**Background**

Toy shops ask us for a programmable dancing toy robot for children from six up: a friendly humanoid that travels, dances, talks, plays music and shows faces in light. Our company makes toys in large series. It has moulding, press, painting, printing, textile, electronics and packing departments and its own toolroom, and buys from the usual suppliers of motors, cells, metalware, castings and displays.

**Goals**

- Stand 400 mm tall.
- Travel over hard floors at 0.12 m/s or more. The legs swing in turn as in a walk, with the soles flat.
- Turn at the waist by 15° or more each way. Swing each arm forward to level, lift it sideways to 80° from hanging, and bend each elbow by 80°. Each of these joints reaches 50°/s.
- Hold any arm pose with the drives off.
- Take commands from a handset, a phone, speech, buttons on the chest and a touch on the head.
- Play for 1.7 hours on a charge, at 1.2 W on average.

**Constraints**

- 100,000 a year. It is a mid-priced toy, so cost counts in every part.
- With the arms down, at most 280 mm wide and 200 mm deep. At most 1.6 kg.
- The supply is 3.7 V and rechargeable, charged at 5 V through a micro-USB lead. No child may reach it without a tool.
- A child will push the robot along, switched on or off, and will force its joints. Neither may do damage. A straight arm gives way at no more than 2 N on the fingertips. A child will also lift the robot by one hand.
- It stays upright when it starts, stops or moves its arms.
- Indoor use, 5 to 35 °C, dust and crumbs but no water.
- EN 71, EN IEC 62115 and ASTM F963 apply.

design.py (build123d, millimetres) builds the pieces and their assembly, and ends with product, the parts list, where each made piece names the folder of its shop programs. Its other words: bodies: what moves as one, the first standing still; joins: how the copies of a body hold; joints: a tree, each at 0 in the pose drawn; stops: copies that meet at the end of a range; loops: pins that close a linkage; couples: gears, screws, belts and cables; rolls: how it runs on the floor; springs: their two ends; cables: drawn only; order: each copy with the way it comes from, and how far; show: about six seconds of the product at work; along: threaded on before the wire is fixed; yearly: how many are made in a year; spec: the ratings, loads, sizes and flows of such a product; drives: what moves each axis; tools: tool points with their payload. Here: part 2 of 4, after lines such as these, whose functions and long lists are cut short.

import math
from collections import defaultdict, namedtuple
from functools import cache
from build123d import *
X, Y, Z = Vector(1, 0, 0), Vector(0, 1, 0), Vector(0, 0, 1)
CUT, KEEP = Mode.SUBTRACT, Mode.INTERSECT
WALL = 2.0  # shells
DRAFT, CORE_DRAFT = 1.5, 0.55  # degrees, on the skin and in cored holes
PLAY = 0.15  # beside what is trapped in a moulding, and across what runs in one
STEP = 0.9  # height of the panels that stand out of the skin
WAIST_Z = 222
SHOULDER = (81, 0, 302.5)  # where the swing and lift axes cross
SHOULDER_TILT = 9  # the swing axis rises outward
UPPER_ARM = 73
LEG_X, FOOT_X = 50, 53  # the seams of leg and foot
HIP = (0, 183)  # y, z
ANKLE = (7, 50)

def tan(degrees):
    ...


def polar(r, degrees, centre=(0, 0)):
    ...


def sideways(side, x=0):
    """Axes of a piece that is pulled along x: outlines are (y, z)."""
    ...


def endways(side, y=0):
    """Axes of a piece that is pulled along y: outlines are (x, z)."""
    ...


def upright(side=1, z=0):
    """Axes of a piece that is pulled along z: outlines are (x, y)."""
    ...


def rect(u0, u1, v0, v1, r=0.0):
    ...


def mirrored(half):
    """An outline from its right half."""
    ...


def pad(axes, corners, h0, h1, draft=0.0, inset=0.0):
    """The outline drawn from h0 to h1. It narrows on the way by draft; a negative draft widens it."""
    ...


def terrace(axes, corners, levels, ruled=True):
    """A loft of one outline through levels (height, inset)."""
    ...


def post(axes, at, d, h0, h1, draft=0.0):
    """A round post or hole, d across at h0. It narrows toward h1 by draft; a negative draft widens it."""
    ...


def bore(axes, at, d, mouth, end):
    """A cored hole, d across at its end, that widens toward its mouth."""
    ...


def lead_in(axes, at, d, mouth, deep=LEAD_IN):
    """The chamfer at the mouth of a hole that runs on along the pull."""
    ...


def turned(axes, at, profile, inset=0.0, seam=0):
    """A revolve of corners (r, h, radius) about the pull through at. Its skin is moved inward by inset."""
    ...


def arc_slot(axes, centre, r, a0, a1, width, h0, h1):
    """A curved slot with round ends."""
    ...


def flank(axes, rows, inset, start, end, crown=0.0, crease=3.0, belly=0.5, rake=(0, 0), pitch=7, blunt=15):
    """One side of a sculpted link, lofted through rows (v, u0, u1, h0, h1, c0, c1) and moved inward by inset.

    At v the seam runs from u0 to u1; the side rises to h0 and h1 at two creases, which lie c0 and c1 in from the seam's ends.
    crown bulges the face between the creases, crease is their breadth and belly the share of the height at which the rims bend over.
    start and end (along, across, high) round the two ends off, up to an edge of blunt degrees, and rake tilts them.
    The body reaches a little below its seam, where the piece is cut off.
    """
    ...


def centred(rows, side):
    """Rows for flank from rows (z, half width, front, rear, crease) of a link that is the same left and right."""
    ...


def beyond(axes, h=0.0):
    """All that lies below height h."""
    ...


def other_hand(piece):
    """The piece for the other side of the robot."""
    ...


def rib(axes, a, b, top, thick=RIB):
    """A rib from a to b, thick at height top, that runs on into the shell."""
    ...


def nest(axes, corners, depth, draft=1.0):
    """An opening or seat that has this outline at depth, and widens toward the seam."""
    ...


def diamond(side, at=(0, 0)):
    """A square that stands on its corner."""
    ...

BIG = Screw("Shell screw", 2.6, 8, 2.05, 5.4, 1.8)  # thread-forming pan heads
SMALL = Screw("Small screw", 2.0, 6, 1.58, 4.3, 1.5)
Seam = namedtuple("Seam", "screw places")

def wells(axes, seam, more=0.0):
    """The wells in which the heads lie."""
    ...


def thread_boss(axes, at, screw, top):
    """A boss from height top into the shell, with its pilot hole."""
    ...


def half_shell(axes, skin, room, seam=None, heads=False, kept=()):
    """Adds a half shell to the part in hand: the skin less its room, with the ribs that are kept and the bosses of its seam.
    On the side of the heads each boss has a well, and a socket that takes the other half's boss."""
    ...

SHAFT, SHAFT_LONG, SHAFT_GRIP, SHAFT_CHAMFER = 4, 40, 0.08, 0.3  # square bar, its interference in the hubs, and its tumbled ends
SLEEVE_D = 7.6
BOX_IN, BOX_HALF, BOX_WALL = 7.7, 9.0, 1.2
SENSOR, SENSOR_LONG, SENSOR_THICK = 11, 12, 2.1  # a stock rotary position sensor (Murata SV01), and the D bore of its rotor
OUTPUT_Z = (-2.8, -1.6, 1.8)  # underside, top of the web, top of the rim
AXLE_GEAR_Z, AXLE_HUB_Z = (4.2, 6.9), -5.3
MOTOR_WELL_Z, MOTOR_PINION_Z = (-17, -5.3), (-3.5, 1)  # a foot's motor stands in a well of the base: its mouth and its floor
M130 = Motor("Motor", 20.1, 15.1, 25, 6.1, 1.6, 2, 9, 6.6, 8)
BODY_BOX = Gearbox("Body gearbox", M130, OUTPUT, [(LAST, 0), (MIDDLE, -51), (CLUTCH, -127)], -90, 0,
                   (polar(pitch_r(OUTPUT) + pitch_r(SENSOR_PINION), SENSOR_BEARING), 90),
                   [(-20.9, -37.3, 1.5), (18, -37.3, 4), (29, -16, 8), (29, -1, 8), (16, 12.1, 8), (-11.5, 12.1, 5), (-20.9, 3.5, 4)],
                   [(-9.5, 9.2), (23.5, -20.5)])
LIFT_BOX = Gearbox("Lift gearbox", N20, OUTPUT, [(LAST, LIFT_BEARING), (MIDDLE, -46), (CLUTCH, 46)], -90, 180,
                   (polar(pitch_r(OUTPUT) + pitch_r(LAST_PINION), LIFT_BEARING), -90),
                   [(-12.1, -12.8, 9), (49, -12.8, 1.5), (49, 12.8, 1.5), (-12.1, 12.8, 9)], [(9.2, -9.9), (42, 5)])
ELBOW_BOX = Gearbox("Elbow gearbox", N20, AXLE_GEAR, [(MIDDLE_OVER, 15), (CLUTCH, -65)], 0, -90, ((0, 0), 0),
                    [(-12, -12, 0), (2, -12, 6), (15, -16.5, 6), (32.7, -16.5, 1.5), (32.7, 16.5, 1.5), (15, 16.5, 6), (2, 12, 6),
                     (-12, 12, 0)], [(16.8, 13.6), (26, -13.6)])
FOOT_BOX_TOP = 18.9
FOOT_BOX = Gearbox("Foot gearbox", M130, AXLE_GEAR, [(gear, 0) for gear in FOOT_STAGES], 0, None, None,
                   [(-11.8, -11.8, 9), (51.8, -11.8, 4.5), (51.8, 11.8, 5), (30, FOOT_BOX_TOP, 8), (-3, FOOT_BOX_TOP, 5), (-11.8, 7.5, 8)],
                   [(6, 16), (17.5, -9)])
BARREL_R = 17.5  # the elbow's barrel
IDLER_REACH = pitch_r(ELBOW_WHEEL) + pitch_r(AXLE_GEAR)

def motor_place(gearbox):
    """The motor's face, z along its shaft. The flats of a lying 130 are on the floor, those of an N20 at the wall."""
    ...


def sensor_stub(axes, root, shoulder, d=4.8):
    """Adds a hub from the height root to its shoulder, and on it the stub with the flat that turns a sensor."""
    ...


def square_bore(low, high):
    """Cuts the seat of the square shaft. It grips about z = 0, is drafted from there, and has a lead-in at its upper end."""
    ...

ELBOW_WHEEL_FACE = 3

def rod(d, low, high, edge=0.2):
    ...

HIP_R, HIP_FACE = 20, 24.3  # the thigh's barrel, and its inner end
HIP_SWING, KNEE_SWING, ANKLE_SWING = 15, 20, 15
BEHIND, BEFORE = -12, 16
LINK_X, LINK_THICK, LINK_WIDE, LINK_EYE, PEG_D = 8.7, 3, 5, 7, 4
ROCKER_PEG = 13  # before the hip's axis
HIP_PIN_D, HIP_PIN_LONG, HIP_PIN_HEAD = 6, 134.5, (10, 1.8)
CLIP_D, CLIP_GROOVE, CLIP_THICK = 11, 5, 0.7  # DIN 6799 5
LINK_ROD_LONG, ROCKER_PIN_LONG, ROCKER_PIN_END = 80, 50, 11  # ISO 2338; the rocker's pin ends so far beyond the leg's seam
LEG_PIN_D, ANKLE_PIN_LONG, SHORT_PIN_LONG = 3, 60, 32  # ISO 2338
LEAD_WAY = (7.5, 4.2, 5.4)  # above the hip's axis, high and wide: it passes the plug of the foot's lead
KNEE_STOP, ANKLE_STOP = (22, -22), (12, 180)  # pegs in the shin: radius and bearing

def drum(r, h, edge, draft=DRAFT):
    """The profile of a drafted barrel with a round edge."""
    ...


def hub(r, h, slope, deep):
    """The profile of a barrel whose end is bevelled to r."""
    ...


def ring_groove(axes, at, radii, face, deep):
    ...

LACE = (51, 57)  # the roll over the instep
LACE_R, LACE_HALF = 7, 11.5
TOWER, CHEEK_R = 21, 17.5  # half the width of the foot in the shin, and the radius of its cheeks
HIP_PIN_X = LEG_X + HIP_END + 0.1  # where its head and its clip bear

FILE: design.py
@cache
def make_hip_pin():
    """Its head bears on z = 0."""
    r, head, high = HIP_PIN_D / 2, HIP_PIN_HEAD[0] / 2, HIP_PIN_HEAD[1]
    with BuildPart() as pin:
        add(turned(upright(), (0, 0),
                   [(0, -HIP_PIN_LONG, 0), (r - 0.6, -HIP_PIN_LONG, 0), (r, 0.6 - HIP_PIN_LONG, 0), (r, 0, 0), (head, 0, 0.3),
                    (head, high, 0.3), (0, high, 0)]))
        add(ring_groove(upright(), (0, 0), (CLIP_GROOVE / 2, 4), -2 * HIP_PIN_X, CLIP_THICK + 0.05) & beyond(upright(), -2 * HIP_PIN_X), mode=CUT)
    return pin.part


@cache
def make_hip_clip():
    with BuildPart() as clip:
        with BuildSketch():
            Circle(CLIP_D / 2)
            Circle(CLIP_GROOVE / 2, mode=CUT)
            Polygon((0, -2.05), (1.4, -2.05), (6, -3.2), (6, 3.2), (1.4, 2.05), (0, 2.05), align=None, mode=CUT)
        extrude(amount=CLIP_THICK)
    return clip.part


def make_link_rod():
    return rod(PEG_D, 0, LINK_ROD_LONG, 0.4)


@cache
def make_rocker_pin():
    return rod(PEG_D, 0, ROCKER_PIN_LONG, 0.4)


@cache
def make_ankle_pin():
    return rod(LEG_PIN_D, 0, ANKLE_PIN_LONG, 0.3)


@cache
def make_foot_pin():
    return rod(LEG_PIN_D, 0, SHORT_PIN_LONG, 0.3)


def make_spring_pin():
    return make_foot_pin()


# ---------------------------------------------------------------- feet: the silver upper sits inside the white sole
FOOT_ROWS = [(3, -41, 98, 38.5, 42.5, 9, 24), (15, -40.5, 98.5, 39, 43, 9, 24), (26, -38.5, 95, 37.5, 41, 10, 23),
             (36, -35, 89, 35.5, 37, 11, 21), (48.8, -31, 79, 33, 32, 11, 19)]
SOLE_EDGE = [(-60, 25, 0), (-33, 25, 3), (-24, 14, 3), (47, 14, 3), (55, 26, 5), (68, 29, 8), (71, 37, 6), (90, 53, 0),
             (90, 70, 0), (-60, 70, 0)]
UPPER_EDGE = [(-60, 20.5, 0), (-33, 20.5, 2), (-24, 10.5, 2), (51, 10.5, 2), (58, 22, 2), (74, 25, 2), (76.5, 35, 2), (110, 38, 0),
              (110, -5, 0), (-60, -5, 0)]
UPPER_IN, UPPER_WALL, UPPER_BAND = WALL + 0.1, 2, 17  # the band along the instep and heel stands out by STEP
HUB_WELL_R, LINK_BOSS = 21.6, LEG_PIN_D + 2.8
AXLE = (-11, 17)  # y, z: the tyre's radius
WHEEL_X, WHEEL_WIDE, RIM_R = 11.5, 7.2, 14.5
TOE_AXLE, TOE_WHEEL_WIDE = (66, 9.5), 12
SKIDS, SKID_GAP = (-38.5, 89), 1.3  # y of a rib under heel and toe, which catches a tilt; its height over the floor, of which the load takes 0.35
SOLE_SEAM = Seam(BIG, [(-32, 11.5, 10), (84, 11, 6)])
SOLE_RIBS = (10, AXLE[0] + 30, 44)  # y: the first passes the lower screw of the gearbox's lid, and the second keys the gearbox


@cache
def sole_skin(side, t):
    return flank(sideways(side), FOOT_ROWS, t, (6, 6, 5), (8, 12, 7), crown=1.5, crease=10, belly=0.45, rake=(0, 0.012),
                 pitch=3.5, blunt=32)


def sole_openings(side):
    axes = sideways(side)
    return [pad(axes, SOLE_EDGE, -5, 55, 0.6, -0.3), nest(axes, rect(AXLE[0] - 13.6, AXLE[0] + 13.6, -5, 7), WHEEL_X + WHEEL_WIDE + 1),
            nest(axes, rect(TOE_AXLE[0] - 9.3, TOE_AXLE[0] + 9.3, -5, 7), TOE_WHEEL_WIDE / 2 + 0.8)]


def sole_notches():
    # The screws' wells open toward heel and toe, where a round hole would leave a feather edge
    return [pad(sideways(-1), rect(y, y + way_out, z - 2.3, z + 2.3), floor, 45, -3)
            for (y, z, _), way_out, floor in zip(SOLE_SEAM.places, (-9, 12), (28, 25.5))]


def sole_half(side):
    axes, key_y = sideways(side), SOLE_RIBS[1]
    ribs = [rib(axes, (y, 0), (y, 10), BOX_HALF + PLAY, 1.4) for y in SOLE_RIBS]  # they carry the upper and flank the gearbox
    kept = [*ribs, rib(axes, (key_y, 7.3), (key_y, 9.95), BOX_IN + 0.1, 1.3),
            post(axes, TOE_AXLE, LEG_PIN_D + 2.8, TOE_WHEEL_WIDE / 2 + 0.3, 50, -0.6) - bore(axes, TOE_AXLE, LEG_PIN_D + 0.02, 0,
                    SHORT_PIN_LONG / 2 + PLAY)
            - bore(axes, TOE_AXLE, LEG_PIN_D - 0.9, 0, 34)]
    toe_plate = pad(endways(1), [(-side * 5, 7.4, 0), (side * 26, 7.9, 1), (side * 22, 27, 3), (side * 13, 36, 2), (-side * 5, 36.4, 0)],
                    74, 110)
    with BuildPart() as half:
        skids = [pad(axes, rect(y - 1.3, y + 1.3, SKID_GAP, top), -3, 5, 0.6) for y, top in zip(SKIDS, (7.5, 4.4))]
        heel_tab = pad(axes, rect(-40.3, -36.5, 2.7, 8), -3, 10, 0.6)
        half_shell(axes, sole_skin(side, 0).fuse(sole_skin(side, -STEP) & toe_plate, heel_tab, *skids), sole_skin(side, WALL), SOLE_SEAM,
                   side < 0, kept)
        add(sole_openings(side), mode=CUT)
        if side < 0:
            add(sole_notches(), mode=CUT)
    return half.part


@cache
def make_right_sole_outer():
    return sole_half(1)


@cache
def make_right_sole_inner():
    return sole_half(-1)


def make_left_sole_outer():
    return other_hand(make_right_sole_outer())


def make_left_sole_inner():
    return other_hand(make_right_sole_inner())


@cache
def foot_upper_skin(t):
    axes = sideways(1)
    with BuildPart() as skin:
        add(sole_skin(1, UPPER_IN + STEP + t))
        add(post(axes, ANKLE, 2 * (HUB_WELL_R + t), TOWER - t, 60, -3), mode=CUT)
        if not t:
            add(sole_skin(1, UPPER_IN) & pad(axes, rect(-60, 110, -5, 60), -1, UPPER_BAND))
    return skin.part


def foot_upper_openings():
    """The shin's hem and its roll dip into the foot as the ankle turns."""
    axes = sideways(1)
    hem = flank(axes, [(z, -26.5, 48, 30.4 + more, 27.8 + more, 13, 11) for z, more in ((39.5, 0), (70, 0.4))], 0, (1, 1, 1), (1, 1, 1),
                crown=0.3, crease=2.5, belly=0.45)
    return [pad(axes, UPPER_EDGE, -5, 55, 0.6, -0.3), hem, nest(axes, rect(41, LACE[0] + LACE_R + 2, 40.5, 56), LACE_HALF + 0.8)]


@cache
def make_foot_upper_right():
    axes, link = sideways(1), (ANKLE[0] + BEFORE, ANKLE[1])
    box_top, tail = AXLE[1] + FOOT_BOX_TOP + 0.1, M130.long + 1.4 - MOTOR_WELL_Z[1]
    motor_stop = post(axes, (AXLE[0] + motor_place(FOOT_BOX).position.X, AXLE[1]), 2.4, tail, 45, -1)  # keeps the motor in its well
    with BuildPart() as half:
        half_shell(axes, foot_upper_skin(0), foot_upper_skin(UPPER_WALL), kept=[motor_stop])
        add(foot_upper_openings(), mode=CUT)
        add(post(axes, ANKLE, 2 * CHEEK_R, TOWER - UPPER_WALL, TOWER))
        add(post(axes, link, LINK_BOSS, LINK_X + LINK_THICK + LEG_X - FOOT_X + PLAY, TOWER, -0.6))
        add(bore(axes, link, LEG_PIN_D + 0.02, 0, SHORT_PIN_LONG / 2 + 0.3), mode=CUT)
        # They stand on the gearbox, the first over its axle, and pass the robot's weight to it.
        add([pad(axes, rect(y - 0.8, y + 0.8, box_top, box_top + high), 0.1, TOWER - 0.5, -0.55) for y, high in ((AXLE[0] + 2.5, 5), (13, 6))])
        add(post(axes, ANKLE, LEG_PIN_D + 0.15, 15, 25), mode=CUT)
        add(arc_slot(axes, ANKLE, ANKLE_STOP[0], ANKLE_STOP[1] - ANKLE_SWING, ANKLE_STOP[1] + KNEE_SWING, PEG_D + 0.1, 17.5, 25), mode=CUT)
        add(Compound([post(axes, at, d, 30, 50, -1) for at, d in (((-13, 23), 7.3), ((-2.5, 20.5), 5.8))]) - sole_skin(1,
                UPPER_IN + STEP + 0.7), mode=CUT)  # two dimples
    return half.part


@cache
def make_foot_upper_left():
    return other_hand(make_foot_upper_right())


@cache
def make_drive_wheel():
    """Its outer face lies on z = 0. The bore is blind, so that the two wheels shut the axle in."""
    hub_end, floor = WHEEL_X + WHEEL_WIDE - BOX_HALF - PLAY, WHEEL_X + WHEEL_WIDE - SHAFT_LONG / 2 - 0.1
    with BuildPart() as wheel:
        add(turned(upright(), (0, 0),
                   [(0, floor - 1.2, 0), (4.2, floor - 1.2, 0), (4.3, 0, 0), (RIM_R, 0, 0), (RIM_R - 0.1, WHEEL_WIDE, 0),
                    (RIM_R - 1.6, WHEEL_WIDE, 0),
                                       (RIM_R - 1.8, 1.6, 0), (4.3, 1.6, 0), (4.1, hub_end, 0), (0, hub_end, 0)]))
        square_bore(floor, hub_end)
    return wheel.part


@cache
def make_tyre():
    with BuildPart() as tyre:  # stretched over the rim
        add(turned(upright(), (0, 0),
                   [(RIM_R - 0.2, 0, 0), (AXLE[1] - 0.1, 0, 0.8), (AXLE[1], WHEEL_WIDE / 2, 0), (AXLE[1] - 0.1, WHEEL_WIDE, 0.8),
                    (RIM_R - 0.3, WHEEL_WIDE, 0)]))
    return tyre.part


@cache
def make_toe_wheel():
    r, half = TOE_AXLE[1], TOE_WHEEL_WIDE / 2
    side = [(LEG_PIN_D / 2 + 0.16, half, 0), (3.2, half, 0), (3.4, 1, 0), (r - 2, 1, 0), (r - 1.8, half, 0), (r - 0.15, half, 0.5)]
    with BuildPart() as wheel:
        add(turned(upright(), (0, 0),
                   side + [(r, 0, 0)] + [(u, -v, round_) for u, v, round_ in side[::-1]] + [(LEG_PIN_D / 2 + 0.1, 0, 0)]))
    return wheel.part


# ================================================================ arms
# The right arm is drawn hanging straight down, each link about its own joint; side 1 is the outer or the front half.
SEAT = 22  # from the lift axis to the chest
# The shoulder's ball, from the chest outward: x, bottom, top, depth at the two creases, and their distances. The rear cheek hangs lower.
BALL_ROWS = {1: [(-25, -22.3, 22.3, 15.5, 15.5, 5, 5), (-11, -21.8, 23.6, 19.6, 19.6, 4, 4), (23.6, -20.6, 24, 20.8, 20.8, 3, 3)],
             -1: [(-25, -22.3, 22.3, 15.5, 15.5, 5, 5), (-11, -28, 23.6, 19.6, 19.6, 4, 4), (23.6, -31, 24, 20.8, 20.8, 3, 3)]}
DIMPLES = {1: (((10, 10), 5.7), ((3, 15), 8.2)), -1: (((13, 1.5), 5.7), ((5.5, 7), 8.2))}  # place and diameter
BALL_CREASE = -13.5  # where the ball meets its collar
LUG = polar(25.3, 40)  # the shoulder's screw: x, z
SHOULDER_PEG = (-10, 21.2)
SHOULDER_SEAM = Seam(SMALL, [(*LUG, 0)])
JOURNAL_D, JOURNAL_LONG, JOURNAL_FLANGE = 22, 9.5, (32, 2.4)  # the flange's diameter, and how far it lies inside the seat
# A key on top of the journal runs in a notch of the chest's wall, and stops a forced arm before it winds up its leads
KEY_R, KEY_HALF, KEY_NOTCH = 14.2, 2.5, [(0, -6.3, 0), (-16, -6.1, 0), (-16, 16, 0), (10.2, 16, 0), (5.5, 6, 0)]
# A coupling on the swing's shaft cups the end of the journal, and drives each half by a dog: its face from the lift axis, their depth and thickness
COUPLING_X, DOG, COUPLING_HUB = SEAT + JOURNAL_LONG - 0.3, (4, 2.4), (-5, 8)
PLUG_WAY = (10, 4)  # what the plug of an arm's lead needs to pass
TRUNNION_D = 10
ARM_DEEP, ARM_WIDE, ARM_WALL = 15, 15.4, 1.6  # half sizes of the upper arm
ARM_BALL_R, ARM_BALL_HALF, BARREL_HALF = 19.5, 14.2, 15.9
UPPER_ARM_SEAM = Seam(SMALL, [(y, 18.5 - UPPER_ARM, 1) for y in (8.5, -8.5)])
ELBOW_BOX_X, ELBOW_BOX_TURN = 2.5, -3  # the gearbox's place in the forearm
ELBOW_WHEEL_X = ELBOW_BOX_X - sum(AXLE_GEAR_Z) / 2 - OUTPUT_Z[0] - ELBOW_WHEEL_FACE / 2
ELBOW_PIVOT_D, ELBOW_PIVOT_END = 9, 20.3
# A lug on each end of the barrel meets a rib in the forearm's hub end on, and stops a forced elbow before the idler reaches its slot's end
ELBOW_STOP_LEVER, ELBOW_OVERRUN = 10, 2  # their height over the elbow's axis; degrees past straight at which they meet
ELBOW_LUG_Y, ELBOW_LUG_END = (-4, 6), 20
WRIST_Z = -69
FOREARM_ROWS = [(WRIST_Z, -20.5, 18.5, 15.5, 15.5, 5, 5), (-50, -26, 22, 19.3, 19.3, 7, 6), (-27, -28, 22.5, 20.5, 20.5, 7, 5),
                (-4, -26, 19.5, 19.6, 19.6, 6, 4)]
FOREARM_SEAM = Seam(SMALL, [(15.8, -23.5, 4), (11.5, -61.3, 3), (-13, -61.3, 3)])
# The ribs that seat the elbow's gearbox. It lies turned over in the left arm; the inner ribs pass its lid's screws either way
FOREARM_RIBS = {1: (-44, -53), -1: (-31, -45.5)}
ELBOW_HUB_R, ELBOW_HUB, ELBOW_CAP_D = 16, 23.5, 12.5
CAP_SEAT, CAP_STUD, CAP_HEAD = ELBOW_HUB - 0.8, 2.4, (4.2, 0.8)  # the cap's stud, and the head that it is given
DOTS, DOT_SEAT = [((-6, -27), 8, 22.2), ((-7, -36.5), 4.6, 21.9)], 17.6  # place, diameter, height
HAND_X, KNUCKLE_Z, NECK_HALF = -4, -99, (6.8, 11)  # the hand's seam lies inside the forearm's
HAND_ROWS = {1: [(KNUCKLE_Z, -21, 21, 9.2, 9.2, 3, 3), (-89, -21, 21, 12.5, 12.5, 4, 4), (-78, -19.5, 18.5, 14.8, 14.8, 5, 5),
                 (WRIST_Z - 0.2, -17, 15.5, 14.8, 14.8, 5, 5)],
             -1: [(KNUCKLE_Z, -21, 21, 7.3, 7.3, 3, 3), (-89, -21, 21, 7.6, 7.6, 3, 3), (-78, -19.5, 18.5, 8, 8, 3, 3),
                  (WRIST_Z - 0.2, -17, 15.5, 8, 8, 3, 3)]}
HAND_WALL = 1.6
HAND_SEAM = Seam(SMALL, [(14, -88.5, 0)])
THUMB_PEG, THUMB_SEAT, THUMB_GRIP = (7, -79), 9.2, 2  # the thumb is screwed on a square spigot of the palm
FINGER_PITCH, FINGER_ROOT, FINGER_WALL = 9.2, -95, 1.3
FINGER_HALF, TANG = 5, 8.5  # half the depth of their root, and how far three webs reach on into the hand


@cache
def ball_form(side, t):
    return flank((Z, X, side * Y, Vector()), BALL_ROWS[side], t, (1, 1, 1), (21, 19, 12), crown=2.8, crease=16, belly=0.3, pitch=3)


@cache
def shoulder_skin(side, t):
    axes, end = endways(side), -SEAT - JOURNAL_LONG
    hood = [(-2, 13, 0), (-2, 22.6, 0), (*polar(7.3, 62, LUG), 5), (*polar(5.6, -25, LUG), 3.5), (13, 5, 0)]
    with BuildPart() as skin:
        add(ball_form(side, t))
        add(pad(axes, rect(0.3 - SEAT + t, -SEAT - 8, -35, 35), -7, 30, -0.6), mode=CUT)
        if t < WALL:
            add(terrace(axes, hood, [(-4, t), (4.4 - 0.3 * t, 0.2 + t), (6.5 - 0.7 * t, 1 + 0.8 * t), (7.4 - t, 2.5 + 0.4 * t)]))
        if t < WALL:
            journal = [(0, end + t, 0), (JOURNAL_D / 2 - t, end + max(t, 0.5), 0), (JOURNAL_D / 2 - t, 1.5 + 1.5 * t - SEAT, 0),
                       (0, 1.5 + 1.5 * t - SEAT, 0)]
            add(turned(sideways(1), (0, 0), journal, seam=90 + 90 * side))
        if not t:
            across, face = JOURNAL_FLANGE[0], -SEAT - JOURNAL_FLANGE[1]
            add(pad(axes, rect(face - WALL, face, -across, across), -0.5, across, CORE_DRAFT) & post(sideways(1), (0, 0),
                    across, end, -SEAT))
    return skin.part


def shoulder_openings(side):
    """The slot in which the arm lifts, the journal's bore, and the notch for the coupling's dog."""
    end = -SEAT - JOURNAL_LONG
    slot = [(-18.5, -36, 0), (-16, -10.5, 0), (0, 0, 0), (12, 14, 0), (34, 10.6, 0), (34, -36, 0)]
    return [nest(endways(side), slot, ARM_DEEP + 0.35, 0.6),
            turned(sideways(1), (0, 0), [(0, end - 2, 0), (JOURNAL_D / 2 - 1.8, end - 2, 0), (JOURNAL_D / 2 - 1.8, 4 - SEAT, 0),
                                         (0, 4 - SEAT, 0)], seam=90 + 90 * side),
            pad(endways(side), rect(end - 2, DOG[0] + 0.2 - COUPLING_X, -DOG[1] / 2 - 0.04, DOG[1] / 2 + 0.04), 5, JOURNAL_D / 2 + 0.5)]


def shoulder_half(side):
    axes = endways(side)
    with BuildPart() as half:
        half_shell(axes, shoulder_skin(side, 0), shoulder_skin(side, WALL),
                   kept=[post(axes, at, d, -3, 22, -0.6) for at, d in ((LUG, 6.6), (SHOULDER_PEG, 3.8))])
        add(pad(axes, rect(-SEAT - JOURNAL_FLANGE[1] - 1, 1 - SEAT, JOURNAL_D / 2 - 1, KEY_R), 0, KEY_HALF))
        add(shoulder_openings(side), mode=CUT)
        add(post(axes, (0, 0), TRUNNION_D - 0.1, ARM_BALL_HALF - ARM_WALL - 0.4, 18, -0.6))
        add(post(axes, (0, 0), TRUNNION_D + 2.4, ARM_BALL_HALF + 0.2, 26, -0.6) & ball_form(side, WALL - 0.5))
        add(pad(axes, diamond(SHAFT + 0.03), 22, 5, -CORE_DRAFT), mode=CUT)
        crease = pad(axes, rect(BALL_CREASE - 0.6, BALL_CREASE + 0.6, -35, 35), -1, 30, -0.6)
        add(Compound([crease, *(post(axes, at, d, 12, 30, -1) for at, d in DIMPLES[side])]) - ball_form(side, 0.6), mode=CUT)
        if side < 0:
            add(wells(axes, SHOULDER_SEAM), mode=CUT)
            add(post(axes, LUG, SMALL.d + 2 * PLAY, -1, 3), mode=CUT)
            add(post(axes, SHOULDER_PEG, 1.6, 2, -2))  # a peg that sets the halves to each other
        else:
            add(post(axes, LUG, SMALL.pilot, -0.1, 5.6, CORE_DRAFT), mode=CUT)
            add(post(axes, SHOULDER_PEG, 1.7, -1, 2.3), mode=CUT)
    return half.part


@cache
def make_right_shoulder_front():
    return shoulder_half(1)


@cache
def make_right_shoulder_rear():
    return shoulder_half(-1)


def make_left_shoulder_front():
    return other_hand(make_right_shoulder_front())

def make_left_shoulder_rear():
    return other_hand(make_right_shoulder_rear())


def coupling_windows():
    wide, high = PLUG_WAY
    return [Rot(0, 0, a) * pad(upright(), rect(-wide / 2, wide / 2, 4.5, 4.5 + high, 0.8), -1, 3) for a in (45, 225)]


@cache
def make_swing_coupling():
    """z points to the gearbox, and the journal ends at z = 0. Its ring holds the shoulder's halves shut; the dogs push along their seam."""
    r, (deep, thick), (low, high) = JOURNAL_D / 2 + 0.1, DOG, COUPLING_HUB
    section = [(0, low, 0), (4, low, 0), (4.1, 0, 0), (r, 0, 0), (r + 0.04, 0.4 - deep, 0), (r + 0.4, -deep, 0), (r + 1.6, -deep, 0),
               (r + 1.55, 1.6, 1.5), (4.1, 1.6, 0), (4, high, 0), (0, high, 0)]
    with BuildPart() as coupling:
        add(turned(upright(), (0, 0), section))
        add([Rot(0, 0, a) * terrace(upright(), rect(3, r + 0.8, -thick / 2, thick / 2), [(0, 0), (0.4 - deep, 0.035), (0.05 - deep, 0.3)])
             for a in (45, 225)])
        add(coupling_windows(), mode=CUT)
        square_bore(low, high)
    return coupling.part


@cache
def upper_arm_skin(side, t):
    axes = sideways(side)
    shaft = [(-ARM_DEEP - 0.1, -3, 0), (0.5 - ARM_DEEP, ARM_WIDE - 2.6, 3), (4 - ARM_DEEP, ARM_WIDE, 3), (ARM_DEEP - 4, ARM_WIDE, 3),
             (ARM_DEEP - 0.5, ARM_WIDE - 2.6, 3), (ARM_DEEP + 0.1, -3, 0)]
    ball = [(0, -ARM_BALL_HALF, 0), (16.8, -ARM_BALL_HALF + 0.9, 2.5), (ARM_BALL_R + 0.6, 0, 28), (16.8, ARM_BALL_HALF - 0.9, 2.5),
            (0, ARM_BALL_HALF, 0)]
    with BuildPart() as skin:
        add(pad((Y, side * X - Z * tan(1), -Z, Vector()), shaft, 11.5, UPPER_ARM - 3, 0, t))
        add(turned(endways(1), (0, 0), ball, t, seam=90 + 90 * side))
        add(turned(axes, (0, -UPPER_ARM), drum(BARREL_R, BARREL_HALF, 1, 1), t, seam=90))
    return skin.part


def upper_arm_openings(side):
    axes, elbow = sideways(side), (0, -UPPER_ARM)
    openings = [post(endways(1), (0, 0), TRUNNION_D + 0.2, -20, 20),
                nest(axes, rect(-BOX_HALF - 0.1, BOX_HALF + 0.1, -13, -8), LIFT_BOX.outline[2][1] + 0.1)]
    # The leads come in through the ball. The elbow's idler reaches into the barrel by a slot, which shows when the arm is straight
    if side < 0:
        openings.append(nest(axes, rect(-1.8, 1.8, -4, 25), 25))
        openings.append(nest(axes, [(*polar(r, a, elbow), 0)
                                    for r, a in ((13, -120), (23, -120), (23, -70), (23, -20), (23, 24), (13, 24), (13, -48))], 4.9))
    return openings


def upper_arm_half(side):
    axes, elbow, box_end = sideways(side), (0, -UPPER_ARM), -LIFT_BOX.outline[1][0]
    seat = nest(axes, rect(-BOX_HALF - 0.1, BOX_HALF + 0.1, box_end - 0.1, -LIFT_BOX.outline[0][0] + 0.1), 20, 0.6)
    ribs = [rib(axes, (-20, z), (20, z), 3) - seat for z in (-32, -38.5)]
    ribs.append(rib(axes, (10, 18.5 - UPPER_ARM), (20, 18.5 - UPPER_ARM), 2.4 if side > 0 else 0.1, 2))  # behind the elbow's stop
    if side > 0:
        ribs += [rib(axes, (6, box_end - 2.2), (6, box_end + 1), 3) - seat, rib(axes, (0, 11), (0, 22), 0.1) - seat]
        ribs.append(post(axes, elbow, SLEEVE_D + 0.4, ELBOW_WHEEL_X + BOX_HALF, 30, -0.6))
    else:
        ribs.append(post(axes, elbow, SLEEVE_D + 2.8, -ELBOW_WHEEL_X - OUTPUT_Z[0] + PLAY, 30, -0.6) - bore(axes, elbow, SLEEVE_D + 0.05, 0,
                BOX_HALF - ELBOW_WHEEL_X))
    with BuildPart() as half:
        half_shell(axes, upper_arm_skin(side, 0), upper_arm_skin(side, ARM_WALL), UPPER_ARM_SEAM, side < 0, ribs)
        add(upper_arm_openings(side), mode=CUT)
        if side > 0:
            add(arc_slot(axes, elbow, 9.5, -105, -15, PLUG_WAY[1] + 0.7, BARREL_HALF - 3, BARREL_HALF + 1), mode=CUT)  # the forearm's leads ride in it
        add(post(axes, elbow, ELBOW_PIVOT_D, BARREL_HALF - 0.5, ELBOW_PIVOT_END, 0.6))
        lug_z = ELBOW_STOP_LEVER - UPPER_ARM
        add(pad(axes, rect(*ELBOW_LUG_Y, lug_z - ARM_WALL / 2, lug_z + ARM_WALL / 2), BARREL_HALF - 0.5, ELBOW_LUG_END, 0.6))
        add(pad(axes, rect(-SHAFT / 2 - 0.04, SHAFT / 2 + 0.04, -UPPER_ARM - SHAFT / 2 - 0.04, -UPPER_ARM + SHAFT / 2 + 0.04),
                ELBOW_PIVOT_END, 0, -CORE_DRAFT), mode=CUT)
    return half.part


@cache
def make_right_upper_arm_outer():
    return upper_arm_half(1)


@cache
def make_right_upper_arm_inner():
    return upper_arm_half(-1)


def make_left_upper_arm_outer():
    return other_hand(make_right_upper_arm_outer())


def make_left_upper_arm_inner():
    return other_hand(make_right_upper_arm_inner())


@cache
def forearm_skin(side, t):
    axes = sideways(side)
    with BuildPart() as skin:
        add(flank(axes, FOREARM_ROWS, t, (2, 2, 2), (5, 4, 1.2), crown=1.5, crease=3, belly=0.55, pitch=5))
        add(turned(axes, (0, 0), hub(ELBOW_HUB_R - 3, ELBOW_HUB, 3, 3), t, seam=-90))
    return skin.part


def forearm_openings(side):
    """For the upper arm at any bend, and for the hand's neck."""
    axes = sideways(side)
    fork = [(-17.9, 25, 0), (-17.9, -8, 9), (-8, -17.9, 17), (8, -17.9, 0), (11.5, -15.5, 0), (35, -15.5, 0), (35, 25, 0)]
    return [nest(axes, fork, BARREL_HALF + 0.35, 0.6),
            nest(axes, rect(-NECK_HALF[1] - PLAY, NECK_HALF[1] + PLAY, WRIST_Z - 4, WRIST_Z + 3), NECK_HALF[0] + PLAY + side * HAND_X)]


def elbow_box_place(side=1):
    """In the forearm: the output points to the elbow, and the lid to the body."""
    return Rot(ELBOW_BOX_TURN, 0, 0) * Plane((side * ELBOW_BOX_X, 0, -IDLER_REACH), x_dir=-Z, z_dir=-side * X).location


def forearm_half(side):
    axes = sideways(side)
    ground = [(*tuple((elbow_box_place() * Pos(x, y)).position)[1:], r) for x, y, r in ELBOW_BOX.outline]
    seat = pad(axes, ground, BOX_HALF + 0.1 + side * ELBOW_BOX_X, -5, -0.6, -0.15)
    top = 3 + side * ELBOW_BOX_X
    ribs = [rib(axes, (-32, z), (28, z), top) - seat
            for z in FOREARM_RIBS[side]] + [rib(axes, (-2, -64), (-2, -52), top + 2) - seat]
    ribs.append(Rot(ELBOW_OVERRUN, 0, 0) * rib(axes, (ELBOW_LUG_Y[0], ELBOW_STOP_LEVER), (-ELBOW_HUB_R, ELBOW_STOP_LEVER), BARREL_HALF))
    with BuildPart() as half:
        half_shell(axes, forearm_skin(side, 0), forearm_skin(side, WALL), FOREARM_SEAM, side < 0, ribs)
        add(forearm_openings(side), mode=CUT)
        add(post(axes, (0, 0), ELBOW_PIVOT_D + 3.2, BARREL_HALF + 0.25, ELBOW_HUB - 1.5, -0.6))
        add(bore(axes, (0, 0), ELBOW_PIVOT_D + 0.05, 10, ELBOW_HUB - WALL), mode=CUT)
        add(ring_groove(axes, (0, 0), (9, 10.2), ELBOW_HUB, 0.6), mode=CUT)
        add(post(axes, (0, 0), ELBOW_CAP_D, CAP_SEAT, 30), mode=CUT)
        if side > 0:
            add(post(axes, (0, 0), CAP_STUD + PLAY, ELBOW_PIVOT_END, 30), mode=CUT)
            add([post(axes, at, d + 2.6, DOT_SEAT + 1.3, high - 1.2) for at, d, high in DOTS])
            add([post(axes, at, d, DOT_SEAT, 30, CORE_DRAFT) for at, d, _ in DOTS], mode=CUT)
    return half.part


@cache
def make_right_forearm_outer():
    return forearm_half(1)


@cache
def make_right_forearm_inner():
    return forearm_half(-1)


def make_left_forearm_outer():
    return other_hand(make_right_forearm_outer())


def make_left_forearm_inner():
    return other_hand(make_right_forearm_inner())


def elbow_cap(staked):
    """Pressed into its seat; its stud is then melted over inside the forearm, so that no child gets it out."""
    floor, r = CAP_SEAT - ELBOW_HUB + WALL, ELBOW_CAP_D / 2 - 0.1
    stud, (head, high) = CAP_STUD, CAP_HEAD
    with BuildPart() as cap:
        add(turned(upright(), (0, 0), [(0, 0, 0), (r, 0, 0), (r, 1.4, 0.4), (0, 1.9, 0)]))
        if staked:
            add([post(upright(), (0, 0), stud, 0, -floor), post(upright(), (0, 0), head, -floor, -floor - high)])
        else:
            add(post(upright(), (0, 0), stud, 0, -floor - high * (head / stud) ** 2))
    return cap.part


@cache
def make_elbow_cap():
    return elbow_cap(True)


@cache
def make_dot_trim():
    """Two studs on a bar, pushed into the forearm from inside; its leg stands on the elbow's gearbox. The large stud lies on the origin."""
    (a, large, high), (b, small, low) = DOTS
    with BuildPart() as trim:
        with BuildSketch():
            with Locations((math.dist(a, b) / 2, 0)):
                SlotCenterToCenter(math.dist(a, b), large + 1.6)
        extrude(amount=1.3)
        add([post(upright(), (x, 0), d - PLAY, 1.3, h - DOT_SEAT, CORE_DRAFT)
             for x, d, h in ((0, large, high), (math.dist(a, b), small, low))])
        add([post(upright(), (x, 0), d - 2.6, 0, h - DOT_SEAT - 1.3, 1) for x, d, h in ((0, large, high), (math.dist(a, b), small, low))],
            mode=CUT)
        add(post(upright(), (math.dist(a, b) - 4.2, 0), 2.4, 0, ELBOW_BOX_X + BOX_HALF + PLAY - DOT_SEAT, 1))
    return trim.part


@cache
def hand_skin(side, t):
    axes = sideways(side)
    with BuildPart() as skin:
        add(flank(axes, HAND_ROWS[side], t, (2, 2, 1.5), (2, 2, 1), crown=0.8, crease=2.5, belly=0.55, pitch=3.5))
        add(pad(axes, rect(-NECK_HALF[1], NECK_HALF[1], WRIST_Z - 4, WRIST_Z + 4.2), -3, NECK_HALF[0] - t, 1, t - 0.05))
    return skin.part


def hand_openings(side):
    half = 2 * FINGER_PITCH + 0.45
    return [nest(sideways(side), rect(-half, half, KNUCKLE_Z - 4, FINGER_ROOT + 0.1), FINGER_HALF + 0.2)]


def hand_half(side):
    axes = sideways(side)
    # One rib lies behind the fingers' flange, and both lie beside their webs.
    ribs = [rib(axes, (-25, z), (25, z), FINGER_HALF + PLAY) for z in (FINGER_ROOT + 0.85, FINGER_ROOT + TANG - 1)]
    with BuildPart() as half:
        half_shell(axes, hand_skin(side, 0), hand_skin(side, HAND_WALL), HAND_SEAM, side < 0, ribs)
        add(hand_openings(side), mode=CUT)
        add([pad(axes, rect(hand * (NECK_HALF[1] - 0.8), hand * (NECK_HALF[1] + 2.2), WRIST_Z + WALL + 0.45, WRIST_Z + 4.1), 0, 3)
             for hand in (1, -1)])  # the wrist's catches
        if side > 0:  # four knuckles
            add([pad((Y, Z + X * 0.33, X, X * 0.33 * -KNUCKLE_Z), rect(y - 2.5, y + 2.5, KNUCKLE_Z + 2.5, KNUCKLE_Z + 10, 2), 7.9, 10.9, 8)
                 for y in (-12.3, -4.1, 4.1, 12.3)])
        else:
            add(pad(axes, rect(THUMB_PEG[0] - 3.45, THUMB_PEG[0] + 3.45, THUMB_PEG[1] - 3.3, THUMB_PEG[1] + 3.3, 1.8), THUMB_SEAT - 2,
                    THUMB_SEAT + THUMB_GRIP))
            add(bore(axes, THUMB_PEG, SMALL.well, 0, THUMB_SEAT + THUMB_GRIP - SMALL.floor), mode=CUT)
            add(post(axes, THUMB_PEG, SMALL.d + 2 * PLAY, 0, 15), mode=CUT)
    return half.part


@cache
def make_right_hand_back():
    return hand_half(1)


@cache
def make_right_palm():
    return hand_half(-1)


def make_left_hand_back():
    return other_hand(make_right_hand_back())


def make_left_palm():
    return other_hand(make_right_palm())


# A finger seen from the side: x, and how far it stands from the root's plane. The knuckles lie at the corners.
FINGER = [(5, -2, 0), (4.8, 8, 3), (-4, 18.5, 3), (-20, 20, 3), (-32, 14.5, 3), (-34, 7.5, 0), (-34.5, -2, 0)]
FINGER_INSIDE = [(-5, -4, 0), (-5, 5, 2), (-9, 10.5, 3), (-19, 11.6, 3), (-29, 7, 0), (-45, 7, 0), (-45, -4, 0)]
FINGER_AXES = (X, -Z, Y, Z * FINGER_ROOT)
THUMB = [(-5.5, -2, 0), (-5, 7, 3), (4, 17, 4), (14, 20, 3), (21.8, 18, 2.5), (22.6, -2, 0)]  # down the palm, and out of it
THUMB_INSIDE = [(5.8, -4, 0), (6, 4, 2), (10, 9.5, 3), (16, 11.5, 3), (35, 10, 0), (35, -4, 0)]
THUMB_AXES = (-Z, -X, Y, Vector(-THUMB_SEAT, *THUMB_PEG))
THUMB_PULL = (-Z, Y, -X, THUMB_AXES[3])


def digits(axes, side_view, count, width, t):
    """Fingers side by side, with bevelled flanks."""
    half, deep = count * width / 2, [(u, v - (3 + t) * (v < 0), r) for u, v, r in side_view]
    levels = [(t - half, 1.8 + 0.4 * t), (1.7 + 0.4 * t - half, t)]
    for k in range(1, count):
        levels += [(k * width - half + aside, t + groove)
                   for aside, groove in ((-1.4 - 0.4 * t, 0), (0, 1.5 + 0.4 * t), (1.4 + 0.4 * t, 0))]
    return terrace(axes, deep, levels + [(half - 1.7 - 0.4 * t, t), (half - t, 1.8 + 0.4 * t)])


@cache
def fingers_skin(t):
    half = 2 * FINGER_PITCH + 0.3
    with BuildPart() as skin:
        add(digits(FINGER_AXES, FINGER, 4, FINGER_PITCH + 0.25, t))
        add(pad(upright(-1, FINGER_ROOT), rect(-60, 20, -half, half), -8, 30, 1, t + 0.02 - 8 * tan(1)), mode=KEEP)
    return skin.part


def fingers_openings():
    return [pad(FINGER_AXES, FINGER_INSIDE, -25, 25)]


@cache
def make_fingers():
    axes = upright(-1, FINGER_ROOT)
    with BuildPart() as fingers:
        add(fingers_skin(0) - beyond(axes))
        add(pad(axes, rect(3, 6.8, -15, 15, 1.5), 0, 1.7))  # the flange in the hand
        add(fingers_skin(FINGER_WALL), mode=CUT)
        add(fingers_openings(), mode=CUT)
        webs = [rect(-FINGER_HALF, FINGER_HALF, y - 0.7, y + 0.7) for y in (-FINGER_PITCH, 0, FINGER_PITCH)]
        add([pad(axes, web, 0, -TANG, CORE_DRAFT) for web in webs])
        add([pad(axes, web, 0, 20, -CORE_DRAFT) & fingers_skin(FINGER_WALL / 2) for web in webs])
        add([post(FINGER_AXES, at, 1.4, -25, 25) for at in ((-4, 18.3), (-20, 20))], mode=CUT)  # the creases of the joints
    return fingers.part


THUMB_WIDE = 10


@cache
def thumb_skin(t):
    with BuildPart() as skin:
        add(digits(THUMB_AXES, THUMB, 1, THUMB_WIDE + 0.4, t))
        add(pad(THUMB_PULL, rect(-20, 40, -THUMB_WIDE / 2, THUMB_WIDE / 2), -8, 30, 1, t + 0.02 - 8 * tan(1)), mode=KEEP)
    return skin.part


def thumb_openings():
    return [pad(THUMB_AXES, THUMB_INSIDE, -10, 10)]


@cache
def make_thumb():
    axes = THUMB_PULL
    with BuildPart() as thumb:
        half_shell(axes, thumb_skin(0), thumb_skin(FINGER_WALL), kept=[thread_boss(axes, (0, 0), SMALL, THUMB_GRIP)])
        add(thumb_openings(), mode=CUT)
        add([post(THUMB_AXES, at, 1.4, -10, 10) for at in ((4, 16.9), (14, 20))], mode=CUT)
    return thumb.part


# ================================================================ pelvis
# Head, chest and pelvis are drawn in their places, with their seam on y = 0; side 1 is the front half.
# Rows are z, half width, front, rear, and the creases' distance from the sides.
PELVIS_TOP = WAIST_Z - 0.3
WING_ROWS = [(204.3, 47, 27.5, 22.3, 9), (211, 47.5, 27.8, 22.6, 9), (215, 45.5, 26.8, 21.6, 8.5), (PELVIS_TOP, 41, 24.3, 19.5, 7)]
CROTCH_ROWS = [(162, 24.8, 29, 24.5, 1.6), (190, 25, 31, 26, 1.7), (205, 25, 31.3, 26, 2.2), (218, 25, 26, 20.6, 3)]
PELVIS_BLEND = mirrored([(24, 190, 0), (24, 205.2, 9), (40, 205.2, 0), (40, 216.5, 0)])  # it rounds the corners between wings and crotch
PELVIS_SEAM = Seam(BIG, [(39.4, 211.6, 0), (-39.4, 211.6, 0), (13.2, 172.3, 3), (-13.2, 172.3, 3)])
POST_D, POST_BORE, POST_FLANGE = 26, 22, (31, 217.3, 219.1)  # the waist's post; across its lugs, their bottom and top
LUGS, LUG_HALF = (45, 135, 225, 315), 3.5
SOCKET_Z = (212.6, 216.4)  # the bridge that holds the waist's shaft
BEARING = mirrored([(0, -11.6, 0), (17.4, -10.5, 6), (17.4, 10.5, 6), (0, 11.6, 0)])  # the hip's bearing in the pelvis's wall
BEARING_X = (17, 20, 21.5, LEG_X - HIP_FACE - 0.25)  # its boss's end, its flange, its face
BEARING_FLANGE = (18.2, 14)
ROCKER_ARM, ROCKER_Y, ROCKER_POST = 16, (6.7, 18), 8  # its hub's end and its front
STRIDE_SENSOR_Y = ROCKER_Y[0] - PLAY - SENSOR_THICK


@cache
def pelvis_skin(side, t):
    with BuildPart() as skin:
        add(flank(endways(side), centred(WING_ROWS, side), t, (3, 3, 3), (1.5, 1.5, 1.5), crown=3, crease=12, belly=0.3, pitch=3))
        add(flank(endways(side), centred(CROTCH_ROWS, side), t, (20, 2, 16), (3, 2.5, 3), crown=1.2, crease=4.5, belly=0.6, pitch=5))
        deep = 28 if side > 0 else 23
        blend = terrace(endways(side), PELVIS_BLEND, [(-3, t), (deep - 5 - 0.5 * t, 1 + t), (deep - t, 3.5 + 0.6 * t)])
        add(blend & pad(endways(side), rect(-35, 35, 180, 216), -4, deep + 1, 10))
    return skin.part


def pelvis_openings(side):
    window = [(y, z + HIP[1], r) for y, z, r in BEARING]
    return [post(upright(), (0, 0), POST_D + 0.4, POST_FLANGE[2] - 0.5, 230),
            *(pad(sideways(hand), window, 21, 30, 0, -0.1) for hand in (1, -1))]


def pelvis_half(side):
    axes, hip = endways(side), HIP[1]
    flange = [nest(axes, rect(hand * (BEARING_X[1] - 0.1), hand * (BEARING_X[2] + 0.1), hip - 14.2, hip + 14.2), BEARING_FLANGE[0] + 0.2, 0.6)
              for hand in (1, -1)]
    kept = [rib(axes, (hand * (17.5 if side > 0 else 16), z), (hand * 30, z), 0.1).cut(*flange) for hand in (1, -1)
            for z in (hip - 12.8, hip + 12.8)]
    socket = terrace(upright(), diamond(SHAFT + 0.1), [(205, 0), (SOCKET_Z[1] - 0.6, 0), (SOCKET_Z[1] + 0.6, -1)])
    kept.append(pad(axes, rect(-5.5, 5.5, *SOCKET_Z), 0, 40, -0.6) - socket)
    kept.append(rib(axes, (0, SOCKET_Z[0] - 2.5), (0, SOCKET_Z[0] + 0.1), 0))  # the shaft stands on it
    kept.append(rib(axes, (0, SOCKET_Z[1] - 0.1), (0, WAIST_Z), POST_D / 2 + 0.3, 1.4))  # a forced waist stops with its lugs on it, at 27 degrees
    top, core = ROCKER_Y[1] + PLAY, post(axes, (0, hip), ROCKER_POST - 2.6, 0, 40, CORE_DRAFT)
    if side > 0:  # the rocker's pivot, and its gussets
        reaching = [post(axes, (0, hip), ROCKER_POST, top, ROCKER_Y[0] + 1.9, 0.6) - core]
        kept += [solid - core for solid in (post(axes, (0, hip), ROCKER_POST + 1.6, top, 40, -0.6),
                                            rib(axes, (0, hip - 11), (0, hip + 14), top + 0.5), rib(axes, (-16, hip), (16, hip), top + 0.5))]
    else:  # two forks straddle the hip's pin and rod, and hold the stride's sensor
        slots = [nest(axes, rect(-9, 9, hip - half, hip + half), deep, 0.6)
                 for half, deep in ((HIP_PIN_D / 2 + 0.2, PEG_D / 2 + 0.4 - BEHIND), (SENSOR / 2 + 0.05, 0.1 - STRIDE_SENSOR_Y))]
        forks = [rib(axes, (x, hip - 7.2), (x, hip + 7.2), 0.3 - ROCKER_Y[0], 1.3).cut(*slots) for x in (-3.6, 3.6)]
        kept, reaching = kept + forks, [fork & beyond(axes) for fork in forks]
    with BuildPart() as half:
        half_shell(axes, pelvis_skin(side, 0), pelvis_skin(side, WALL), PELVIS_SEAM, side < 0, kept)
        add(pelvis_openings(side), mode=CUT)
        add(reaching)
        panels = [pad(axes, mirrored([(7.5, 155, 0), (6, 176, 2)]), 8, 40, -1)]  # sunk at the crotch, and in front under the band
        panels += [pad(axes, mirrored([(16, 215.5, 3), (27, 224, 0)]), 18, 40, -1)] * (side > 0)
        add([panel - pelvis_skin(side, 0.7) for panel in panels], mode=CUT)
    return half.part


def make_pelvis_front():
    return pelvis_half(1)


def make_pelvis_rear():
    return pelvis_half(-1)


@cache
def make_hip_bearing():
    # Carries the hip's pin and the links' rod; it is drawn for the right hip, about its axis
    axes, (wide, high), (lead, lead_high, lead_wide) = sideways(1), BEARING_FLANGE, LEAD_WAY
    seats = (((0, 0), HIP_PIN_D + 0.05), ((BEHIND, 0), PEG_D + 0.05))
    with BuildPart() as bearing:
        add(pad(axes, rect(-wide, wide, -high, high, 7), BEARING_X[1], BEARING_X[2]))
        add(pad(axes, BEARING, BEARING_X[2], BEARING_X[3], 0.6))
        add(pad(axes, BEARING, BEARING_X[1] - 1, BEARING_X[3] - 3, 0.6, 1.6), mode=CUT)
        add(post(axes, (0, 0), HIP_PIN_D + 3.2, BEARING_X[0], BEARING_X[3] - 1, -0.6))
        add(post(axes, (BEHIND, 0), PEG_D + 4.4, BEARING_X[1], BEARING_X[3] - 1, -0.6))
        add([bore(axes, at, d, 10, BEARING_X[3]) for at, d in seats], mode=CUT)
        add([lead_in(sideways(-1), at, d, -BEARING_X[3]) for at, d in seats], mode=CUT)
        add([pad(axes, rect(-lead_wide / 2, lead_wide / 2, z - lead_high / 2, z + lead_high / 2, 0.6), BEARING_X[3] - 3.1, 30)
             for z in (-lead, lead)], mode=CUT)
        add(arc_slot(axes, (0, 0), ROCKER_PEG, -HIP_SWING - 3, HIP_SWING + 3, PEG_D + 0.6, 10, 30), mode=CUT)
    return bearing.part


def make_hip_rocker():
    # Its forks take a pin of each thigh, so that one leg swings back as the other swings forward; it turns the stride's sensor
    axes, (end, front), half, reach = endways(1), ROCKER_Y, 4.8, ROCKER_ARM + 3
    jaw = [(11, 3.4, 0), (ROCKER_ARM, PEG_D / 2, 5), (reach, 3, 0), (reach, half, 1), (11, half, 0)]
    with BuildPart() as rocker:
        add(pad(axes, rect(-reach, reach, -half, half, 1), front - 2.4, front))
        add([pad(axes, [(i * x, k * z, r) for x, z, r in jaw], front - 2.4, ROCKER_PEG - 3, 0.6, 0.02) for i in (1, -1) for k in (1, -1)])
        add(post(axes, (0, 0), ROCKER_POST + 3.6, front, end, 0.6))
        sensor_stub(endways(-1), -end - 0.5, -end)
        add(bore(axes, (0, 0), ROCKER_POST - 0.05, front + 1, end + 1.6), mode=CUT)
    return rocker.part


# ================================================================ chest
CHEST_BOTTOM, CHEST_TOP, PLATE_STEP = 232, 319.5, 1.6
CHEST_ROWS = [(216, 42.7, 26.3, 23.5, 6), (236, 46.1, 30, 24.8, 6.5), (250, 50.4, 33.2, 25.6, 8), (264, 59, 35.2, 26.4, 11),
              (280, 65, 35.5, 27, 13), (296, 66, 34, 27, 13), (CHEST_TOP, 64.5, 31, 26, 13)]
CHEST_SEAM = Seam(BIG, [(hand * x, z, meet) for x, z, meet in ((44.5, 313.3, 0), (53.5, 269, 0), (41.8, 249, 0)) for hand in (1, -1)])
BAND = [(-40.3, -21.5, 17), (40.3, -21.5, 17), (40.3, 27.5, 22), (-40.3, 27.5, 22)]
BAND_TOP, BAND_FLANGE = 235.8, (1.1, 1.5)  # the flange's width and thickness
WAIST_BOX_Z, SWING_BOX = BAND_TOP + 0.1 + BOX_HALF, 56  # the waist's gearbox lies on the band; from the lift axis to the swing's gearbox
SWING_SHAFT_BACK = 2.4  # a swing's shaft stands out behind its gearbox, past the pips
PACK_Y = 32  # the backpack's seam, behind the chest's
PLINTH = mirrored([(34.5, 232.5, 6), (42, 288, 20), (38.5, 321.2, 14)])
PACK_SCREWS = [(hand * x, z) for x, z in ((31, 312.5), (32, 249)) for hand in (1, -1)]
# y of its underside, z of its middle
MAIN_BOARD, MAIN_BOARD_AT, MAIN_BOARD_HOLES = (52, 66), (-41.6, 272), [(x, z) for x in (-23, 23) for z in (-10, 29)]
# A 603035 pouch with its protection board. It stands on edge in the backpack's side, 19 from the antenna
CELL, CELL_AT = (6, 30, 37), (30.7, -PACK_Y - 15.3, 287)
PLUG_WINDOW = rect(-19, 19, 258.5, 286.5, 3)  # the main board's plugs are reached through it
STANDBY, RECORD = ((0, 275), 26, 38.2, 48.5), ((-32, 292), 13, 33.2, 42.5)  # place, diameter, the flange's seat, the dome's top
MIC = (-17, 292)
BUTTON_BOARD, BUTTON_BOARD_AT, BUTTON_BOARD_HOLES = (64, 36), (-10, 26.4, 283), [(-16.5, -8), (28, 8)]
BUTTON_TRAVEL, BUTTON_FLANGE, TACT_HIGH = 0.3, 1.2, 4.3
BUTTON_FREE = 0.3  # between a flange and its seat, so that no tolerance holds a switch down
COLLAR = mirrored([(31.5, 335, 0), (30.5, 311.5, 9), (17, 304.5, 25), (0, 303, 60)])
NECK_D, NECK_FOOT = 38, 310.5
# how far the tabs reach out and back, their bottom and top; x and bottom of the ribs that hold them
NECK_TABS, NECK_RIB = (24.5, -9, 314, 317), (22.5, 307)
BOARD_THICK = 1.6


def swing_frame(side):
    """At the shoulder's centre, x along the swing axis."""
    return Pos(side * SHOULDER[0], *SHOULDER[1:]) * Rot(0, -side * SHOULDER_TILT, 0)


def swing_box_place(side):
    return swing_frame(side) * Plane((-side * SWING_BOX, 0, 0), x_dir=-Y, z_dir=-X).location


@cache
def chest_form(side, t):
    return flank(endways(side), centred(CHEST_ROWS, side), t, (2, 1, 1), (19, 5, 24 if side > 0 else 17), crown=7.5 if side > 0 else 3.5,
                 crease=12, belly=0.35, pitch=6)


@cache
def chest_skin(side, t):
    axes, pocket = endways(side), rect(-23.4, 22.5, WAIST_BOX_Z - BOX_HALF - 0.1, WAIST_BOX_Z + BOX_HALF + 0.1, 0.5)
    plate = [(75, 249, 0), (56, 259, 8), (44, 269, 20), (27, 276.5, 20), (16.3, 277, 1),
             (16.3, 291.3, 14)] if side > 0 else [(75, 253, 0), (30, 262, 0)]
    belly = [(8, 226, 0), (9, 243, 20), (23, 262, 30), (27, 300, 0)]
    lower = pad(axes, mirrored([(75, 200, 0), *plate]), -5, 55, -0.6, -0.6 * t)
    with BuildPart() as skin:  # the breast plate and the belly's panel stand out of the flanks
        add(chest_form(side, t))
        if side > 0 and not t:
            add(lower - chest_form(side, PLATE_STEP - 0.6), mode=CUT)
            lower = pad(axes, mirrored([(75, 200, 0), *plate]), -5, 55, -0.6, 0.3) - pad(axes, mirrored(belly), 20, 56, 1)
        add(lower - chest_form(side, t + (PLATE_STEP - 0.3 if t else PLATE_STEP)), mode=CUT)
        for hand in (1, -1):
            face = [(hand * (-SEAT - t), -side * 5, 0), (hand * (-SEAT - t - 0.55), side * 45, 0), (hand * 20, side * 45, 0),
                    (hand * 20, -side * 5, 0)]
            add(swing_frame(hand) * pad(upright(), face, -38, 35), mode=CUT)
        if side < 0:
            add(pad(axes, [(x, z - 0.7 * t * (z > CHEST_TOP), r) for x, z, r in PLINTH], PACK_Y - t, -1, -0.6, t))
            add(pad(axes, pocket, -BODY_BOX.outline[0][1] + 0.15 + WALL - t, 25, -0.6, t - WALL))
    return skin.part


def chest_openings(side):
    axes = endways(side)
    hem = [(70, 200, 0), (70, CHEST_BOTTOM, 0), (29, CHEST_BOTTOM, 25), (0, 221.5, 32)] if side > 0 else [(70, 200, 0),
            (70, CHEST_BOTTOM, 0)]
    openings = [pad(axes, mirrored(hem), -5, 55, 0.6), pad(upright(), BAND, 210, BAND_TOP - BAND_FLANGE[1], 0, -0.2), collar_opening()]
    for hand in (1, -1):
        wall, span = sideways(hand), (-SEAT - 4, -SEAT + 3)
        notch = post(wall, (0, 0), 2 * (math.hypot(KEY_R, KEY_HALF) + PLAY), *span) & pad(wall, KEY_NOTCH, *span)
        openings.append(swing_frame(hand) * (post(wall, (0, 0), JOURNAL_D + 0.3, *span) + notch))
    if side > 0:
        openings.append(pad(axes, COLLAR, -5, 55, -0.6, -0.1))
    return openings

def chest_kept(side):
    # The ribs that hold the waist band, the gearboxes and the neck
    axes, flange_low = endways(side), BAND_TOP - BAND_FLANGE[1]
    kept = [rib(axes, (-50, flange_low - 0.9), (50, flange_low - 0.9), 0.1, 0.9)]
    kept += [rib(axes, (hand * 34, BAND_TOP + 0.9), (hand * 50, BAND_TOP + 0.9), 0.1, 0.9) for hand in (1, -1)]
    for hand in (1, -1):
        frame, x = swing_frame(hand), -hand * SWING_BOX
        slot = nest(axes, rect(x - BOX_HALF - 0.1, x + BOX_HALF + 0.1, -50, 20), 21.05 if side > 0 else 29.1, 0.6)
        z, top = (-35.5, 14) if side > 0 else (-3.7, 20)
        kept.append(frame * (rib(axes, (x - 12, z), (x + 12, z), top) - slot))
        if side < 0:
            kept.append(frame * rib(axes, (x, -38), (x, 12), 17) - swing_box_place(hand) * pad(upright(), BODY_BOX.outline,
                    -5, 5, 0, -0.15))
            top_x, top_z, _ = CHEST_SEAM.places[0]
            kept.append(rib(axes, (hand * top_x, top_z), (hand * top_x, CHEST_TOP), 0.05, 5.6))  # it ties the top screw's well to the wall
            tab = nest(axes, rect(-30, 30, NECK_TABS[2] - 0.1, NECK_TABS[3] + 0.1), 0.1 - NECK_TABS[1], 0.6)
            kept.append(rib(axes, (hand * NECK_RIB[0], NECK_RIB[1]), (hand * NECK_RIB[0], 322), 0, WALL) - tab)
    if side > 0:
        waist_box = pad(upright(), BODY_BOX.outline, 230, 260, 0, -0.15)
        # the feet's leads pass between them
        kept += [rib(axes, (x0, WAIST_BOX_Z), (x1, WAIST_BOX_Z), 4) - waist_box for x0, x1 in ((-19, -6), (6, 27))]
    return kept


def button_board_places():
    return [(BUTTON_BOARD_AT[0] + x, BUTTON_BOARD_AT[2] + z) for x, z in BUTTON_BOARD_HOLES]


def make_chest_front():
    axes = endways(1)
    kept = chest_kept(1) + [post(axes, at, d + 3, seat + BUTTON_FREE, 50, -0.6) for at, d, seat, _ in (STANDBY, RECORD)]
    kept += [thread_boss(axes, at, SMALL, BUTTON_BOARD_AT[1] + BOARD_THICK) for at in button_board_places()]
    with BuildPart() as half:
        half_shell(axes, chest_skin(1, 0), chest_skin(1, WALL), CHEST_SEAM, False, kept)
        add(chest_openings(1), mode=CUT)
        add([bore(axes, at, d + 0.25, 60, seat - 1) for at, d, seat, _ in (STANDBY, RECORD)], mode=CUT)
        add(post(axes, MIC, 2.2, 30, 60), mode=CUT)
        add(chest_grooves(1), mode=CUT)
    return half.part


def chest_grooves(side):
    """A groove under each arm, and one on each side of the collar."""
    axes = endways(side)
    lines = [((60, 266.5), (47, 275)), ((39, 313), (40.5, 322))] if side > 0 else [((61, 260.5), (45, 264))]
    pills = [[(hand * (p[0] + n.X * k), p[1] + n.Y * k, 1.5) for p, k in ((a, 1.8), (b, 1.8), (b, -1.8), (a, -1.8))]
             for a, b in lines for n in [Z.cross(Vector(b) - Vector(a)).normalized()] for hand in (1, -1)]
    return Compound([pad(axes, pill, 9, 50, -1) for pill in pills]) - chest_form(side, 0.6)


def main_board_places():
    return [(x, MAIN_BOARD_AT[1] + z) for x, z in MAIN_BOARD_HOLES]


def chest_props():
    # Three blades that shut in the gearboxes' shafts, and two that carry on from the neck's ribs to trap the collar
    axes, behind, over = endways(1), SWING_BOX + BOX_HALF + SWING_SHAFT_BACK + 0.85, WAIST_BOX_Z + BOX_HALF + 0.4
    blades = [pad(axes, rect(-0.6, 0.6, over, over + 4), 1, 1 - PACK_Y, -0.55)]
    for hand in (1, -1):
        blades.append(swing_frame(hand) * pad(axes, rect(-hand * behind - 0.55, -hand * behind + 0.55, -1.5, 4), 1, 1 - PACK_Y, -0.55))
        prop = pad(axes, rect(hand * NECK_RIB[0] - WALL / 2, hand * NECK_RIB[0] + WALL / 2, NECK_RIB[1], NECK_TABS[2] - 0.2), 0, 32, 0.55)
        blades.append(prop & chest_form(1, COLLAR_IN[2] + PLAY))
    return blades


def make_chest_rear():
    axes = endways(-1)
    with BuildPart() as half:
        half_shell(axes, chest_skin(-1, 0), chest_skin(-1, WALL), CHEST_SEAM, True, chest_kept(-1))
        add(chest_openings(-1), mode=CUT)
        add(chest_grooves(-1), mode=CUT)
        for at in main_board_places():
            add(post(axes, at, 2 * SMALL.d, -MAIN_BOARD_AT[0], PACK_Y - 0.5, -0.6))
            add(post(axes, at, SMALL.pilot, -MAIN_BOARD_AT[0], PACK_Y, CORE_DRAFT), mode=CUT)
        add([post(axes, at, BIG.d + 2 * PLAY, 25, 40) for at in PACK_SCREWS], mode=CUT)
        add(pad(axes, PLUG_WINDOW, 28, 34), mode=CUT)
        add(chest_props())
    return half.part


def make_waist_band():
    """A cup that the chest grips by its flange. Its hollow post turns in the pelvis, held by four lugs, and the waist's gearbox lies on its ribs."""
    axes, low = upright(), BAND_TOP - BAND_FLANGE[1]
    with BuildPart() as band:
        add(pad(axes, BAND, low, WAIST_Z, 1))
        add(pad(axes, BAND, low, BAND_TOP, 0, -BAND_FLANGE[0]))
        with BuildPart(mode=CUT):
            add(pad(axes, BAND, BAND_TOP + 1, WAIST_Z + 1.8, 1, 1.75))
            add([pad(axes, rect(x - 0.55, x + 0.55, -30, 35), BAND_TOP, WAIST_Z, -0.6) for x in (-17, 16.6)], mode=CUT)
        add(post(axes, (0, 0), POST_D + 0.1, WAIST_Z + 1, POST_FLANGE[1], 0.6))
        add([Rot(0, 0, a) * pad(axes, rect(10, POST_FLANGE[0] / 2, -LUG_HALF, LUG_HALF), POST_FLANGE[1], POST_FLANGE[2]) for a in LUGS])
        add(post(axes, (0, 0), POST_BORE + 0.2, WAIST_Z + 3, POST_FLANGE[1] - 1, 0.6), mode=CUT)
        add(lug_windows(), mode=CUT)
    return band.part
